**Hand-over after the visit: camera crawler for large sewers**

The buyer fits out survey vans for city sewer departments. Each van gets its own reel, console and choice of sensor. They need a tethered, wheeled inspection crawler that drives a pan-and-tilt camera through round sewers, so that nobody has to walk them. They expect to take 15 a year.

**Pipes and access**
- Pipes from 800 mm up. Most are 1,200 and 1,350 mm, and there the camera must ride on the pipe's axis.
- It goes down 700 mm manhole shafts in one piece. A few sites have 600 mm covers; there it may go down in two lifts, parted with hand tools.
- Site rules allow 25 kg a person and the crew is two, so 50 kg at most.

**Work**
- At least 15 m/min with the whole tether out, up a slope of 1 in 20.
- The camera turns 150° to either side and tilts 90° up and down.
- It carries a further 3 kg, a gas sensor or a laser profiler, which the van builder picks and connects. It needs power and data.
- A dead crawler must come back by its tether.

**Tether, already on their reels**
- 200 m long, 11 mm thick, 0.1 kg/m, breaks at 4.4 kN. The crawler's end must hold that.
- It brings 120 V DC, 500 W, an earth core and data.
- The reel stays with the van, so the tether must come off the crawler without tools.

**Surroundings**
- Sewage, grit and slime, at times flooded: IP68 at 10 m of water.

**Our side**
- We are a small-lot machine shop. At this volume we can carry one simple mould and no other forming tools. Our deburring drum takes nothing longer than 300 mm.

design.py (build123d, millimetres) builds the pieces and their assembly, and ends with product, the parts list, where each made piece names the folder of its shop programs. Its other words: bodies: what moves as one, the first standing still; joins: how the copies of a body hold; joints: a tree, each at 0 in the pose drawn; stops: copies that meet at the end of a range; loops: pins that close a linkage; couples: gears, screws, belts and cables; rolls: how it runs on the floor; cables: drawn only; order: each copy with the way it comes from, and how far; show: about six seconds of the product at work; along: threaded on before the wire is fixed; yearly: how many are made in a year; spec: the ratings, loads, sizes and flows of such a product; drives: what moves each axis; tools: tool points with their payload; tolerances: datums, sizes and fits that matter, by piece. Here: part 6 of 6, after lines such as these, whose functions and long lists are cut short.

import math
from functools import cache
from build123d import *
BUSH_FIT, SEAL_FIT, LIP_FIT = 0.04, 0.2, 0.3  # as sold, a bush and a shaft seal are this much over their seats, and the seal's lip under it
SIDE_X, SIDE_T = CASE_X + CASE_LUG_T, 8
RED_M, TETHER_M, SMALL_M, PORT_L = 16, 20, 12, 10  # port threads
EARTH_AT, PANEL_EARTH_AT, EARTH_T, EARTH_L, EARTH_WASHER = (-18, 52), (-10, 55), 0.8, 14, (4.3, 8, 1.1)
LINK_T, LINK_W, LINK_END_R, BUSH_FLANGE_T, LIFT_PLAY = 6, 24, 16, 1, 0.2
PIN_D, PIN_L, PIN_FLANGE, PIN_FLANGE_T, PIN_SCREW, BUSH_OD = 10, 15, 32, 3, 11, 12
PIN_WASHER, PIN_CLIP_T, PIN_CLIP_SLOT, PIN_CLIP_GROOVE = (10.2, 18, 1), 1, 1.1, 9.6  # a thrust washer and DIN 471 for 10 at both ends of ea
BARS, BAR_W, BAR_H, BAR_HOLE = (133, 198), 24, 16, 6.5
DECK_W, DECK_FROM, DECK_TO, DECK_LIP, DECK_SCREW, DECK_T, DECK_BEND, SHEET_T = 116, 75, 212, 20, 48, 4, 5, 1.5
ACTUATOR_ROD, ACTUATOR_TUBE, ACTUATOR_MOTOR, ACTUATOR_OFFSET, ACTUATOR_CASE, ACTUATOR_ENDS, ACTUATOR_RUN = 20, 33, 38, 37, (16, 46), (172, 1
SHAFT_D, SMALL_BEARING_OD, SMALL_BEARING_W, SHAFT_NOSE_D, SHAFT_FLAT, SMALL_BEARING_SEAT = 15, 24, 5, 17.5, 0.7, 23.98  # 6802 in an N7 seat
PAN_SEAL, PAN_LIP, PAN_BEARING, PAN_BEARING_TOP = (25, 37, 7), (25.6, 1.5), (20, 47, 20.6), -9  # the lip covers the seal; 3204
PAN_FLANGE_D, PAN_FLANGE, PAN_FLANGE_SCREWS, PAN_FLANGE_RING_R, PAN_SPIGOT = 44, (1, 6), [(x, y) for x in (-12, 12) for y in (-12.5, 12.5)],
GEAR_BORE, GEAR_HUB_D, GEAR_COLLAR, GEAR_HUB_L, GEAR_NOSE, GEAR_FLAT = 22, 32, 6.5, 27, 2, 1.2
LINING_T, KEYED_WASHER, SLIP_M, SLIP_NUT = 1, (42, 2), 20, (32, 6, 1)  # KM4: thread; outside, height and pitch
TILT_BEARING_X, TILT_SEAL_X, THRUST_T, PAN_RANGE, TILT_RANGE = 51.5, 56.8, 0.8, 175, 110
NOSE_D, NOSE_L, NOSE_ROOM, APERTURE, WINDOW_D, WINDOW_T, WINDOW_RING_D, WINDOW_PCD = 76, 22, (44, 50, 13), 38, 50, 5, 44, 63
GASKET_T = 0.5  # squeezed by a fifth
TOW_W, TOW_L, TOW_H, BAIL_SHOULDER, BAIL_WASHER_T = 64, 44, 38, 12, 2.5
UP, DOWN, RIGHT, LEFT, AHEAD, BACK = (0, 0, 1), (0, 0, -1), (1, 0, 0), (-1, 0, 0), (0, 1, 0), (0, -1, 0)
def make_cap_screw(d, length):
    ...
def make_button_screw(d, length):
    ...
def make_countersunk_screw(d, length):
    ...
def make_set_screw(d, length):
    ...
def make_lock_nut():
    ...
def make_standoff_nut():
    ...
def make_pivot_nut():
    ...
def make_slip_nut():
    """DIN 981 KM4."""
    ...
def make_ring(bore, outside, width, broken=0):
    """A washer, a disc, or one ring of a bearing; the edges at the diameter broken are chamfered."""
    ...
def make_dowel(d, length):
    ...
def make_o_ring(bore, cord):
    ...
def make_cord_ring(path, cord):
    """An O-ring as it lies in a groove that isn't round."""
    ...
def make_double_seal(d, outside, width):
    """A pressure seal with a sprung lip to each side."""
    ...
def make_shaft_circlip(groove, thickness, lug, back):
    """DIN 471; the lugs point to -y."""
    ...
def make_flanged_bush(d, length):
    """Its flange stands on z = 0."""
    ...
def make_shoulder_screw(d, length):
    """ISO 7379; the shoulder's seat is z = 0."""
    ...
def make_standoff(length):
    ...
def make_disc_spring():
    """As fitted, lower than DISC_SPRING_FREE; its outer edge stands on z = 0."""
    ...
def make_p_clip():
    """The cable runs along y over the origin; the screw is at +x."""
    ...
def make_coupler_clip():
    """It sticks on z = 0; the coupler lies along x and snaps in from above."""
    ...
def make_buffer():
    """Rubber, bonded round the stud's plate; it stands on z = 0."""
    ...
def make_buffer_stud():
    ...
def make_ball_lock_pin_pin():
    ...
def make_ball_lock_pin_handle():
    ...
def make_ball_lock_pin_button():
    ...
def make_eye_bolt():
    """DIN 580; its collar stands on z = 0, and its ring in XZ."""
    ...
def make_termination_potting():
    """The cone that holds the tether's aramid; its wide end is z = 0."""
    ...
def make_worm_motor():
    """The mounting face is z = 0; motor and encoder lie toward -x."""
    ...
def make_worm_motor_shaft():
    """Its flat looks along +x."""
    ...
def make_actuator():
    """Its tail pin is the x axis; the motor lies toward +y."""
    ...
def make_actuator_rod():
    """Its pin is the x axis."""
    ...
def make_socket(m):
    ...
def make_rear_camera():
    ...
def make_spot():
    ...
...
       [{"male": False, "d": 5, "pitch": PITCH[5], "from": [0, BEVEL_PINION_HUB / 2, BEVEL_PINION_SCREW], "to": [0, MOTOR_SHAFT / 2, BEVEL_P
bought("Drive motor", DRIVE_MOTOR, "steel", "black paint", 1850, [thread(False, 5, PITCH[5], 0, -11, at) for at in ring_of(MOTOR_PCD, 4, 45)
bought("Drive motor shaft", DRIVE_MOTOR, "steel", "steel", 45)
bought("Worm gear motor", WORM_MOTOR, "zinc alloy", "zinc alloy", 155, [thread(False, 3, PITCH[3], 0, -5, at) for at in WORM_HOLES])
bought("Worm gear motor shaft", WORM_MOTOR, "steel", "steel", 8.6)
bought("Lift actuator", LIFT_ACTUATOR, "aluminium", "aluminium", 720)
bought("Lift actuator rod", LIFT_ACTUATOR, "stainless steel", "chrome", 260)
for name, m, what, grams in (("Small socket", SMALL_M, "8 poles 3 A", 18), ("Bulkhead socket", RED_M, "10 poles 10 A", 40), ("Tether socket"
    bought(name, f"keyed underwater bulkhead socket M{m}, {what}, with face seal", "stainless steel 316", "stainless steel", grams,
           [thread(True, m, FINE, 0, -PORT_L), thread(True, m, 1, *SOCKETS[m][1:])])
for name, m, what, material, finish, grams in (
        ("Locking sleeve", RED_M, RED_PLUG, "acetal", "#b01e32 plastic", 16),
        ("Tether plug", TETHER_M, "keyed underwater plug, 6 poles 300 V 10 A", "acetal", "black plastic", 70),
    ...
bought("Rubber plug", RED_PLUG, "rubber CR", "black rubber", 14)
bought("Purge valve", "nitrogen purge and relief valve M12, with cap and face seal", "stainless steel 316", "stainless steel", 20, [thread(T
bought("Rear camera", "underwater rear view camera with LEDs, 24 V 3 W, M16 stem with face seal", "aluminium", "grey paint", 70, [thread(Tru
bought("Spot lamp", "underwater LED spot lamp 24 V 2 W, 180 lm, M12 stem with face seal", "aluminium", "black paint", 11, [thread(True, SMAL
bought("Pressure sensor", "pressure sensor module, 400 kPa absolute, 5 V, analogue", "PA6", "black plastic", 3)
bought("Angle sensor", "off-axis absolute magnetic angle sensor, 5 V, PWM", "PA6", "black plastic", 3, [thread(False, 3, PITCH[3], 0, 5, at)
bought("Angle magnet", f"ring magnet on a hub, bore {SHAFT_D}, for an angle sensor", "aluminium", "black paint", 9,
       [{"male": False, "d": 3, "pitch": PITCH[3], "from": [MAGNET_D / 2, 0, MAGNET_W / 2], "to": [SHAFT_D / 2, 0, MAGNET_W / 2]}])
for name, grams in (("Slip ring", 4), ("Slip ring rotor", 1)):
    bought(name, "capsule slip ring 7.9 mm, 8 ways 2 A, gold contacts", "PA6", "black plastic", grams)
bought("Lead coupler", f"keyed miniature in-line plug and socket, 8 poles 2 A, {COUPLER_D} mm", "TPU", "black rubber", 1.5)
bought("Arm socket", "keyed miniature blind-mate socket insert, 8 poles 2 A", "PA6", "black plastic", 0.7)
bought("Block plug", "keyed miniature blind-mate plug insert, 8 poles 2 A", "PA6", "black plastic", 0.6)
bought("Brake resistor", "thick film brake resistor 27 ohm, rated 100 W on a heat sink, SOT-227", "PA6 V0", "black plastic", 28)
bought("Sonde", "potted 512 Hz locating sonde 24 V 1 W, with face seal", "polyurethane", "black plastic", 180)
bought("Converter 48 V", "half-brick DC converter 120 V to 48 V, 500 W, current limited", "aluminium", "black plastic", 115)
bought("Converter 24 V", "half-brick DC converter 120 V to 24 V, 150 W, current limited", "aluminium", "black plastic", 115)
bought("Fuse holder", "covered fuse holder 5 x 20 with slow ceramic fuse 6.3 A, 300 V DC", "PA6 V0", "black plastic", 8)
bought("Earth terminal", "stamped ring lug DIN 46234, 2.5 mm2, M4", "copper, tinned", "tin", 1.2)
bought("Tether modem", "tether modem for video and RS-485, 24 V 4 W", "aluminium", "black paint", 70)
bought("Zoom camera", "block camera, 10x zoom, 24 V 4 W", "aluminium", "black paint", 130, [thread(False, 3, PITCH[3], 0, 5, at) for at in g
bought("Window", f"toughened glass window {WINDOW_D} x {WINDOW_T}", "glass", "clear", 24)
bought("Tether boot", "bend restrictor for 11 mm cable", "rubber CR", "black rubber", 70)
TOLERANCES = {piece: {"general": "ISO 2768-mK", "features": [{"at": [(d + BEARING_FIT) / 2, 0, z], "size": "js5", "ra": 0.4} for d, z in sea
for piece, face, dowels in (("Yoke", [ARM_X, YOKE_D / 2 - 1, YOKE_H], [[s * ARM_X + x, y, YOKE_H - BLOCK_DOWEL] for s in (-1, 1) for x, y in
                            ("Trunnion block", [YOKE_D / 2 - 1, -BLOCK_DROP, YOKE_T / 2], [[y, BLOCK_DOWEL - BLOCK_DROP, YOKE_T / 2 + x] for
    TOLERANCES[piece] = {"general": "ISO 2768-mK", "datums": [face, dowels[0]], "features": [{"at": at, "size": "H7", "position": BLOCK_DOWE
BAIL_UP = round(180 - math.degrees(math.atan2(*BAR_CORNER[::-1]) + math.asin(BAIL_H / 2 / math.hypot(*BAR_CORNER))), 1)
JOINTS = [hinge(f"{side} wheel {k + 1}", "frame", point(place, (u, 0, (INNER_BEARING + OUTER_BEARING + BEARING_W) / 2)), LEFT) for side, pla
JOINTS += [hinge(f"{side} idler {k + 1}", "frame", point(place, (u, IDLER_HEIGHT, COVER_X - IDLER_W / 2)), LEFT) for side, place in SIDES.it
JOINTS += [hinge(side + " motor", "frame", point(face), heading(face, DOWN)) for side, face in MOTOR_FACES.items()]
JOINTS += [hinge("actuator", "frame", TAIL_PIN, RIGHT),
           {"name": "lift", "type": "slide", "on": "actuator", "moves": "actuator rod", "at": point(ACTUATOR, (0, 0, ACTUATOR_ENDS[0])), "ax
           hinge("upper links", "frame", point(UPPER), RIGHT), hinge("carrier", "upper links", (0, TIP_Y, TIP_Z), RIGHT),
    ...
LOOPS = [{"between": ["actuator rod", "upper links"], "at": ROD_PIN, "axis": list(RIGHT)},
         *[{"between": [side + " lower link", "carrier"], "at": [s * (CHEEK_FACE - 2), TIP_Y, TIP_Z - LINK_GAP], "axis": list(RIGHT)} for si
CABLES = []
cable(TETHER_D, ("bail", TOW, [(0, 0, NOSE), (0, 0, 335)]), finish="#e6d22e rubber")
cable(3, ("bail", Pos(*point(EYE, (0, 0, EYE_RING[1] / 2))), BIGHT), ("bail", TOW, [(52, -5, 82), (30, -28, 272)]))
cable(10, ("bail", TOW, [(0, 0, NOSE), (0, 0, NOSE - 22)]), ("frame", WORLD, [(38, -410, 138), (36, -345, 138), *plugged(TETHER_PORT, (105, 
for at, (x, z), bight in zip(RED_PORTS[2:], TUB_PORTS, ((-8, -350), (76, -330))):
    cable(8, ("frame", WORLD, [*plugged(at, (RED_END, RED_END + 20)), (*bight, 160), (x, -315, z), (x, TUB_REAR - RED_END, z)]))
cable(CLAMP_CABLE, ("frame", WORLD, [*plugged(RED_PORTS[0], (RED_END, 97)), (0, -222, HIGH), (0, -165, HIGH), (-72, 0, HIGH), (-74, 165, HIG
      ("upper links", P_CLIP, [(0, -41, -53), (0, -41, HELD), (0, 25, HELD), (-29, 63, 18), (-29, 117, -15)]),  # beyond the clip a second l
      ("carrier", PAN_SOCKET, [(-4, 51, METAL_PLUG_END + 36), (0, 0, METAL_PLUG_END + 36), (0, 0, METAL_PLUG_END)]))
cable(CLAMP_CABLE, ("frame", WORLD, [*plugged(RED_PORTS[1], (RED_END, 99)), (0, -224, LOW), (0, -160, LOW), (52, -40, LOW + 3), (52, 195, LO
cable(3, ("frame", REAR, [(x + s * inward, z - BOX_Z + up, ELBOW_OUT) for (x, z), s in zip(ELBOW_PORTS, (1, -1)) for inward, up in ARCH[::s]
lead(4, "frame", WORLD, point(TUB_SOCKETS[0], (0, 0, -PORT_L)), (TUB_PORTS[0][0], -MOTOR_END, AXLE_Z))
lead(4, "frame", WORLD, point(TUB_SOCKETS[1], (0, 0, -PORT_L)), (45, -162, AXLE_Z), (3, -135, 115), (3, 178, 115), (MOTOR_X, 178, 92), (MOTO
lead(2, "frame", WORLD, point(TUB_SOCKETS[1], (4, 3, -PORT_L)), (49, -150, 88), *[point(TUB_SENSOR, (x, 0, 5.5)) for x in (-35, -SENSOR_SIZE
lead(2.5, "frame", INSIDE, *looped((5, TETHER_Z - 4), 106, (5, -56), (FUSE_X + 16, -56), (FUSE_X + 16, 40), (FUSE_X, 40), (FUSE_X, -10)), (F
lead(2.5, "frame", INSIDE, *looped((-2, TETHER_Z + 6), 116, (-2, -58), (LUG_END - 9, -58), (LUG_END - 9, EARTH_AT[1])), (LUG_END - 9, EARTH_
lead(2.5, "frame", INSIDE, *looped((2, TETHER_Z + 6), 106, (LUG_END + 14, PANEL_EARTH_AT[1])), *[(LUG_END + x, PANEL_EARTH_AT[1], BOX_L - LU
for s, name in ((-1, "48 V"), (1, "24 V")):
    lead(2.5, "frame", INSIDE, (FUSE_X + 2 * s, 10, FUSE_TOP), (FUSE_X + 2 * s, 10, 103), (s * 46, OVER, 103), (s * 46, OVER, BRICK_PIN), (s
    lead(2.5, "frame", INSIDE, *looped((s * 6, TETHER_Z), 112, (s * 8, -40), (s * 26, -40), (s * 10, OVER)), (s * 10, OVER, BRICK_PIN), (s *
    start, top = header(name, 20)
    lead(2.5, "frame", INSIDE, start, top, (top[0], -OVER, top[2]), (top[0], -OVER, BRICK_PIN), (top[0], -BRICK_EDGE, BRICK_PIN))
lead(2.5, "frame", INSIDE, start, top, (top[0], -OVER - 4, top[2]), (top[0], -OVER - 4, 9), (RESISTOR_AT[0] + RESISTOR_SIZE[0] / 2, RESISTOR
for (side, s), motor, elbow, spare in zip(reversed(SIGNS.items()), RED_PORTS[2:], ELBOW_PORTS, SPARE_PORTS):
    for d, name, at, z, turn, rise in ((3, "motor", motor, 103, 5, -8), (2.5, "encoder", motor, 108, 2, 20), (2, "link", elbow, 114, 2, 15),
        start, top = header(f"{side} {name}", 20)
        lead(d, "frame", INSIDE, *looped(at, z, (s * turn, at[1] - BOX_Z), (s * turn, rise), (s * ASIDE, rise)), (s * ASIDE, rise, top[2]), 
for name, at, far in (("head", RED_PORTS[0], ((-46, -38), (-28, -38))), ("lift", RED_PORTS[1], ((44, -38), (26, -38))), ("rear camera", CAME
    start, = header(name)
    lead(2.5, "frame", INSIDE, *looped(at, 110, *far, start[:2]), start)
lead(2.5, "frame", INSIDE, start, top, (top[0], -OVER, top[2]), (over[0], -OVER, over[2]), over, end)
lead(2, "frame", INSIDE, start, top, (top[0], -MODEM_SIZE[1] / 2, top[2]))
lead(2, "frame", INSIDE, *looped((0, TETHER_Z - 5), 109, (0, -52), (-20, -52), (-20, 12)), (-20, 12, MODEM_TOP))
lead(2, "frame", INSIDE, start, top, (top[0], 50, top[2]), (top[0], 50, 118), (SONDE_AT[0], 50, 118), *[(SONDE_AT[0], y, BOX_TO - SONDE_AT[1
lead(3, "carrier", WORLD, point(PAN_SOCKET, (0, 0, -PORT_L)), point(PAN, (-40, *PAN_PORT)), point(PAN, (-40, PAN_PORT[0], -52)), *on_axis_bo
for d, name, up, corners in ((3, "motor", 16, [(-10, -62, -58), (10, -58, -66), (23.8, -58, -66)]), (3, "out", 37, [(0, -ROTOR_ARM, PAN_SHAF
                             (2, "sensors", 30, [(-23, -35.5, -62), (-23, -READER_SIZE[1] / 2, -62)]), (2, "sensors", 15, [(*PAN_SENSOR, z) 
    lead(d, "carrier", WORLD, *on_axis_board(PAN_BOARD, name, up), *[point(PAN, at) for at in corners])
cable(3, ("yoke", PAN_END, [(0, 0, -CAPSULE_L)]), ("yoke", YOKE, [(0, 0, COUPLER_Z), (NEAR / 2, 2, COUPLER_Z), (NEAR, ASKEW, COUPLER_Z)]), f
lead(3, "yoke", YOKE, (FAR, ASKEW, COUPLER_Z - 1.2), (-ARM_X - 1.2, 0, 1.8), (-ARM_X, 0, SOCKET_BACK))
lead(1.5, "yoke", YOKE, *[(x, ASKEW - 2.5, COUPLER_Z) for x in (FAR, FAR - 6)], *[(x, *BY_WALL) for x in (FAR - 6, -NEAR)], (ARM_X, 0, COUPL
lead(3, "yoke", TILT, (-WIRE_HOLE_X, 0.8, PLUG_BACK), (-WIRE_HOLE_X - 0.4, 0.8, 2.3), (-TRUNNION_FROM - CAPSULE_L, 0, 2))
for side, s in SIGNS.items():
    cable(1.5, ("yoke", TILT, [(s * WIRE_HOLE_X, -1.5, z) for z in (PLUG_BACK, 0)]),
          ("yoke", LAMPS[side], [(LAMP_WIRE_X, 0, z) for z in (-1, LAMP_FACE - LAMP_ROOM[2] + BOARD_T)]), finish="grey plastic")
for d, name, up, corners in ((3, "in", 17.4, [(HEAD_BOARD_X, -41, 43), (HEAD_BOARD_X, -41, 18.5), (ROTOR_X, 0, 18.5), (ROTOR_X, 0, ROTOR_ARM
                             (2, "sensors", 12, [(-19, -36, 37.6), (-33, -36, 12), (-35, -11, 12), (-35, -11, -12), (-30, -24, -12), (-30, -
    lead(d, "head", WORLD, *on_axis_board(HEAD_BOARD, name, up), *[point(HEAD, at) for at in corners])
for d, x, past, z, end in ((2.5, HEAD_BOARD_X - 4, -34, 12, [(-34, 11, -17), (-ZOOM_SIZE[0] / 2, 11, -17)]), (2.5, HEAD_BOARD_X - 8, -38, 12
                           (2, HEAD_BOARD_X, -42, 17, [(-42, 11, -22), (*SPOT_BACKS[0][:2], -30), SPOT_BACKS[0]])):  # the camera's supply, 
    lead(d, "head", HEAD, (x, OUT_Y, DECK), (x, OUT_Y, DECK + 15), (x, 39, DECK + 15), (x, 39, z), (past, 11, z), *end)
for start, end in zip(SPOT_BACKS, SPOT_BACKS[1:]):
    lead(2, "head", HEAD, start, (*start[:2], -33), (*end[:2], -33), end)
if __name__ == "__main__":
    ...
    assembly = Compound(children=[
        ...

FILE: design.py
        *[at * make_earth_terminal() for at in PLACES["Earth terminal"]],  # Earth terminal
        *[at * make_ring(*EARTH_WASHER) for at in PLACES["Earth washer"]],  # Earth washer
        *[at * make_brake_resistor() for at in PLACES["Brake resistor"]],  # Brake resistor
        *[at * make_standoff(12) for at in PLACES["Standoff 12"]],  # Standoff 12
        *[at * make_standoff(20) for at in PLACES["Standoff 20"]],  # Standoff 20
        *[at * make_standoff(30) for at in PLACES["Standoff 30"]],  # Standoff 30
        *[at * make_standoff(25) for at in PLACES["Standoff 25"]],  # Standoff 25
        *[at * make_modem() for at in PLACES["Tether modem"]],  # Tether modem
        *[at * make_fuse_holder() for at in PLACES["Fuse holder"]],  # Fuse holder
        *[at * make_socket(TETHER_M) for at in PLACES["Tether socket"]],  # Tether socket
        *[at * make_socket(SMALL_M) for at in PLACES["Small socket"]],  # Small socket
        *[at * make_rear_camera() for at in PLACES["Rear camera"]],  # Rear camera
        *[at * make_cord_ring(*CORD_RINGS["Electronics O-ring"]) for at in PLACES["Electronics O-ring"]],  # Electronics O-ring
        *[at * make_sonde() for at in PLACES["Sonde"]],  # Sonde
        *[at * make_dowel(8, 16) for at in PLACES["Dowel 8x16"]],  # Dowel 8x16
        *[at * make_flanged_bush(12, SIDE_T + BUSH_FLANGE_T) for at in PLACES["Bail bush"]],  # Bail bush
        *[at * make_lock_nut() for at in PLACES["Lock nut"]],  # Lock nut
        *[at * make_zoom_camera() for at in PLACES["Zoom camera"]],  # Zoom camera
        *[at * make_worm_motor() for at in PLACES["Worm gear motor"]],  # Worm gear motor
        *[at * make_worm_motor_shaft() for at in PLACES["Worm gear motor shaft"]],  # Worm gear motor shaft
        *[at * make_standoff_nut() for at in PLACES["Standoff nut, thread lock"]],  # Standoff nut, thread lock
        *[at * make_ring(SHAFT_D, 17.9, SMALL_BEARING_W, SHAFT_D) for at in PLACES["Bearing 6802 inner ring"]],  # Bearing 6802 inner ring
        *[at * make_ring(18.1, SMALL_BEARING_OD, SMALL_BEARING_W, SMALL_BEARING_OD) for at in PLACES["Bearing 6802 outer ring"]],  # Bearing 6802 outer ring
        *[at * make_double_seal(SHAFT_D, SMALL_BEARING_OD, SMALL_BEARING_W) for at in PLACES["Tilt seal"]],  # Tilt seal
        *[at * make_disc_spring() for at in PLACES["Disc spring"]],  # Disc spring
        *[at * make_ring(GEAR_BORE + 0.2, GEAR_HUB_D, LINING_T) for at in PLACES["Friction lining"]],  # Friction lining
        *[at * make_slip_nut() for at in PLACES["Slip nut, thread lock"]],  # Slip nut, thread lock
        *[at * make_angle_magnet() for at in PLACES["Angle magnet"]],  # Angle magnet
        *[at * make_angle_sensor() for at in PLACES["Angle sensor"]],  # Angle sensor
        *[at * make_slip_ring() for at in PLACES["Slip ring"]],  # Slip ring
        *[at * make_slip_ring_rotor() for at in PLACES["Slip ring rotor"]],  # Slip ring rotor
        *[at * make_spot() for at in PLACES["Spot lamp"]],  # Spot lamp
        *[at * make_ring(15.2, 28, THRUST_T) for at in PLACES["Thrust washer"]],  # Thrust washer
        *[at * make_o_ring(15.5, 1.5) for at in PLACES["Collar O-ring"]],  # Collar O-ring
        *[at * make_o_ring(12.5, 1.5) for at in PLACES["Trunnion O-ring"]],  # Trunnion O-ring
        *[at * make_o_ring(10.5, 1.5) for at in PLACES["Lamp seat O-ring"]],  # Lamp seat O-ring
        *[at * make_cord_ring(*CORD_RINGS["Lamp O-ring"]) for at in PLACES["Lamp O-ring"]],  # Lamp O-ring
        *[at * make_o_ring(116, 2) for at in PLACES["Head O-ring"]],  # Head O-ring
        *[at * make_o_ring(25, 2) for at in PLACES["Head cap O-ring"]],  # Head cap O-ring
        *[at * make_o_ring(42, 2) for at in PLACES["Window O-ring"]],  # Window O-ring
        *[at * make_ring(0, WINDOW_D, WINDOW_T) for at in PLACES["Window"]],  # Window
        *[at * make_ring(42, WINDOW_D, GASKET_T) for at in PLACES["Window gasket"]],  # Window gasket
        *[at * make_double_seal(*PAN_SEAL) for at in PLACES["Pan seal"]],  # Pan seal
        *[at * make_ring(PAN_SEAL[0] + 0.2, PAN_FLANGE_D, THRUST_T) for at in PLACES["Grit washer"]],  # Grit washer
        *[at * make_ring(PAN_BEARING[0], 29, PAN_BEARING[2], PAN_BEARING[0]) for at in PLACES["Bearing 3204 inner ring"]],  # Bearing 3204 inner ring
        *[at * make_ring(29.2, *PAN_BEARING[1:], PAN_BEARING[1]) for at in PLACES["Bearing 3204 outer ring"]],  # Bearing 3204 outer ring
        *[at * make_flanged_bush(PIN_D, LINK_T + BUSH_FLANGE_T) for at in PLACES["Lift bush"]],  # Lift bush
        *[at * make_lead_coupler() for at in PLACES["Lead coupler"]],  # Lead coupler
        *[at * make_coupler_clip() for at in PLACES["Coupler clip"]],  # Coupler clip
        *[at * make_arm_socket() for at in PLACES["Arm socket"]],  # Arm socket
        *[at * make_block_plug() for at in PLACES["Block plug"]],  # Block plug
        *[at * make_o_ring(16, 2) for at in PLACES["Flange O-ring"]],  # Flange O-ring
        *[at * make_o_ring(10, 1.5) for at in PLACES["Arm O-ring"]],  # Arm O-ring
        *[at * make_cord_ring(*CORD_RINGS["Sole O-ring"]) for at in PLACES["Sole O-ring"]],  # Sole O-ring
        *[at * make_cord_ring(*CORD_RINGS["Pan O-ring"]) for at in PLACES["Pan O-ring"]],  # Pan O-ring
        *[at * make_p_clip() for at in PLACES["P-clip"]],  # P-clip
        *[at * make_ring(*PIN_WASHER) for at in PLACES["Pin washer"]],  # Pin washer
        *[at * make_shaft_circlip(PIN_CLIP_GROOVE, PIN_CLIP_T, 3.3, 1.8) for at in PLACES["Pin circlip"]],  # Pin circlip
        *[at * make_buffer() for at in PLACES["Rest buffer"]],  # Rest buffer
        *[at * make_buffer_stud() for at in PLACES["Rest buffer stud, thread lock"]],  # Rest buffer stud, thread lock
        *[at * make_actuator() for at in PLACES["Lift actuator"]],  # Lift actuator
        *[at * make_actuator_rod() for at in PLACES["Lift actuator rod"]],  # Lift actuator rod
        *[at * make_ring(PIN_D + 0.06, BUSH_OD + BUSH_FIT, ACTUATOR_ROD, BUSH_OD + BUSH_FIT) for at in PLACES["Eye bush"]],  # Eye bush
        *[at * make_shoulder_screw(10, 30) for at in PLACES["Clevis pin, thread lock"]],  # Clevis pin, thread lock
        *[at * make_ball_lock_pin_pin() for at in PLACES["Tow pin"]],  # Tow pin
        *[at * make_ball_lock_pin_handle() for at in PLACES["Tow pin handle"]],  # Tow pin handle
        *[at * make_ball_lock_pin_button() for at in PLACES["Tow pin button"]],  # Tow pin button
        *[at * make_eye_bolt() for at in PLACES["Eye bolt, thread lock"]],  # Eye bolt, thread lock
        *[at * make_termination_potting() for at in PLACES["Termination potting"]],  # Termination potting
        *[at * make_tether_boot() for at in PLACES["Tether boot"]],  # Tether boot
        *[at * make_ring(13, 24, BAIL_WASHER_T) for at in PLACES["Bail washer"]],  # Bail washer
        *[at * make_shoulder_screw(12, BAIL_SHOULDER) for at in PLACES["Bail pivot"]],  # Bail pivot
        *[at * make_pivot_nut() for at in PLACES["Pivot nut, thread lock"]],  # Pivot nut, thread lock
        *[at * make_tether_plug() for at in PLACES["Tether plug"]],  # Tether plug
        *[at * make_elbow_plug() for at in PLACES["Elbow plug"]],  # Elbow plug
        *[at * make_dummy_plug() for at in PLACES["Dummy plug"]],  # Dummy plug
        *[at * make_yellow_cap() for at in PLACES["Yellow cap"]],  # Yellow cap
        *[at * make_metal_plug() for at in PLACES["Metal plug"]],  # Metal plug
        *[at * make_button_screw(3, 10) for at in PLACES["Button screw M3x10, thread lock"]],  # Button screw M3x10, thread lock
        *[at * make_button_screw(3, 16) for at in PLACES["Button screw M3x16"]],  # Button screw M3x16
        *[at * make_button_screw(3, 6) for at in PLACES["Button screw M3x6"]],  # Button screw M3x6
        *[at * make_button_screw(3, 6) for at in PLACES["Button screw M3x6, thread lock"]],  # Button screw M3x6, thread lock
        *[at * make_button_screw(3, 8) for at in PLACES["Button screw M3x8, thread lock"]],  # Button screw M3x8, thread lock
        *[at * make_button_screw(4, 10) for at in PLACES["Button screw M4x10, thread lock"]],  # Button screw M4x10, thread lock
        *[at * make_button_screw(4, 6) for at in PLACES["Button screw M4x6"]],  # Button screw M4x6
        *[at * make_button_screw(8, 30) for at in PLACES["Button screw M8x30"]],  # Button screw M8x30
        *[at * make_cap_screw(3, 10) for at in PLACES["Cap screw M3x10, thread lock"]],  # Cap screw M3x10, thread lock
        *[at * make_cap_screw(3, 18) for at in PLACES["Cap screw M3x18, thread lock"]],  # Cap screw M3x18, thread lock
        *[at * make_cap_screw(4, 10) for at in PLACES["Cap screw M4x10, thread lock"]],  # Cap screw M4x10, thread lock
        *[at * make_cap_screw(4, 12) for at in PLACES["Cap screw M4x12, thread lock"]],  # Cap screw M4x12, thread lock
        *[at * make_cap_screw(4, 16) for at in PLACES["Cap screw M4x16, thread lock"]],  # Cap screw M4x16, thread lock
        *[at * make_cap_screw(4, 55) for at in PLACES["Cap screw M4x55, thread lock"]],  # Cap screw M4x55, thread lock
        *[at * make_cap_screw(4, 8) for at in PLACES["Cap screw M4x8, thread lock"]],  # Cap screw M4x8, thread lock

        *[at * make_cap_screw(5, 12) for at in PLACES["Cap screw M5x12, thread lock"]],  # Cap screw M5x12, thread lock
        *[at * make_cap_screw(5, 14) for at in PLACES["Cap screw M5x14, thread lock"]],  # Cap screw M5x14, thread lock
        *[at * make_cap_screw(5, 16) for at in PLACES["Cap screw M5x16, thread lock"]],  # Cap screw M5x16, thread lock
        *[at * make_cap_screw(5, 45) for at in PLACES["Cap screw M5x45, thread lock"]],  # Cap screw M5x45, thread lock
        *[at * make_cap_screw(6, 16) for at in PLACES["Cap screw M6x16, thread lock"]],  # Cap screw M6x16, thread lock
        *[at * make_cap_screw(6, 20) for at in PLACES["Cap screw M6x20, thread lock"]],  # Cap screw M6x20, thread lock
        *[at * make_cap_screw(6, 30) for at in PLACES["Cap screw M6x30, thread lock"]],  # Cap screw M6x30, thread lock
        *[at * make_cap_screw(8, 20) for at in PLACES["Cap screw M8x20, thread lock"]],  # Cap screw M8x20, thread lock
        *[at * make_countersunk_screw(5, 16) for at in PLACES["Countersunk screw M5x16, thread lock"]],  # Countersunk screw M5x16, thread lock
        *[at * make_countersunk_screw(6, 20) for at in PLACES["Countersunk screw M6x20, thread lock"]],  # Countersunk screw M6x20, thread lock
        *[at * make_countersunk_screw(6, 40) for at in PLACES["Countersunk screw M6x40, thread lock"]],  # Countersunk screw M6x40, thread lock
        *[at * make_countersunk_screw(8, 20) for at in PLACES["Countersunk screw M8x20, thread lock"]],  # Countersunk screw M8x20, thread lock
        *[at * make_set_screw(3, 5) for at in PLACES["Set screw M3x5, thread lock"]],  # Set screw M3x5, thread lock
        *[at * make_set_screw(4, 6) for at in PLACES["Set screw M4x6, thread lock"]],  # Set screw M4x6, thread lock
        *[at * make_set_screw(4, 8) for at in PLACES["Set screw M4x8, thread lock"]],  # Set screw M4x8, thread lock
        *[at * make_set_screw(5, 5) for at in PLACES["Set screw M5x5, thread lock"]],  # Set screw M5x5, thread lock
        *[at * make_set_screw(5, 6) for at in PLACES["Set screw M5x6, thread lock"]],  # Set screw M5x6, thread lock
        *[at * make_set_screw(5, 8) for at in PLACES["Set screw M5x8, thread lock"]],  # Set screw M5x8, thread lock
    ])

product = {
    "name": "Tethered eight-wheel sewer inspection crawler robot",
    "yearly": 15,
    "pieces": PIECES, "bodies": BODIES, "joins": JOINS, "joints": JOINTS, "loops": LOOPS, "couples": COUPLES, "cables": CABLES, "order": ORDER,
    "stops": [{"joint": "bail", "at": 0, "between": [BAIL_ARMS["right"], BAIL_STOPS["right"]]}, {"joint": "bail", "at": BAIL_UP, "between": [BAIL_ARMS["right"], "Rear bar-1"]},
              {"joint": "lift", "at": 0, "between": ["Carrier cheek-1", "Rest buffer-1"]}],
    "tolerances": TOLERANCES,
    "rolls": {"along": list(AHEAD), "wheels": TYRES},
    "drives": [*[{"joint": side + " wheel 2", "by": MOTORS[side], "rated": 11, "peak": 22, "speed": 282} for side in SIDES],
               {"joint": "lift", "by": MOTORS["lift"], "rated": 1500, "peak": 1500, "speed": 6, "brake": True},
               *[{"joint": axis, "by": MOTORS[axis], "rated": 1.8, "peak": 3, "speed": 30, "brake": True} for axis in ("pan", "tilt")]],
    "tools": [{"on": "Window-1", "at": point(HEAD_FACE, (0, 0, NOSE_L)), "payload_kg": 0},  # the camera is the head's whole load
              {"on": "Lift deck-1", "at": point(UPPER, (0, sum(BARS) / 2, BAR_H / 2 + DECK_T)), "payload_kg": 3}],  # gas sensor or laser profiler
    "show": [{"light": True, "seconds": 0.3}, {"move": {"roll": 400}, "seconds": 1.5}, {"move": {"lift": ACTUATOR_RUN}, "seconds": 1.5}, {"move": {"pan": 90, "tilt": 45}, "seconds": 1},
             {"move": {"pan": -90, "tilt": -30}, "seconds": 1.5}, {"move": {"pan": 0, "tilt": 0, "lift": 0}, "seconds": 1.2}],
    "spec": {"grams": 48000,
             "volts": 120, "watts": 500, "ip": 68, "depth_m": 10, "use": "vehicle, wet",
             "loads": [{"on": "Termination-1", "newtons": 4400, "way": list(BACK)}]},  # the tether's breaking load
}
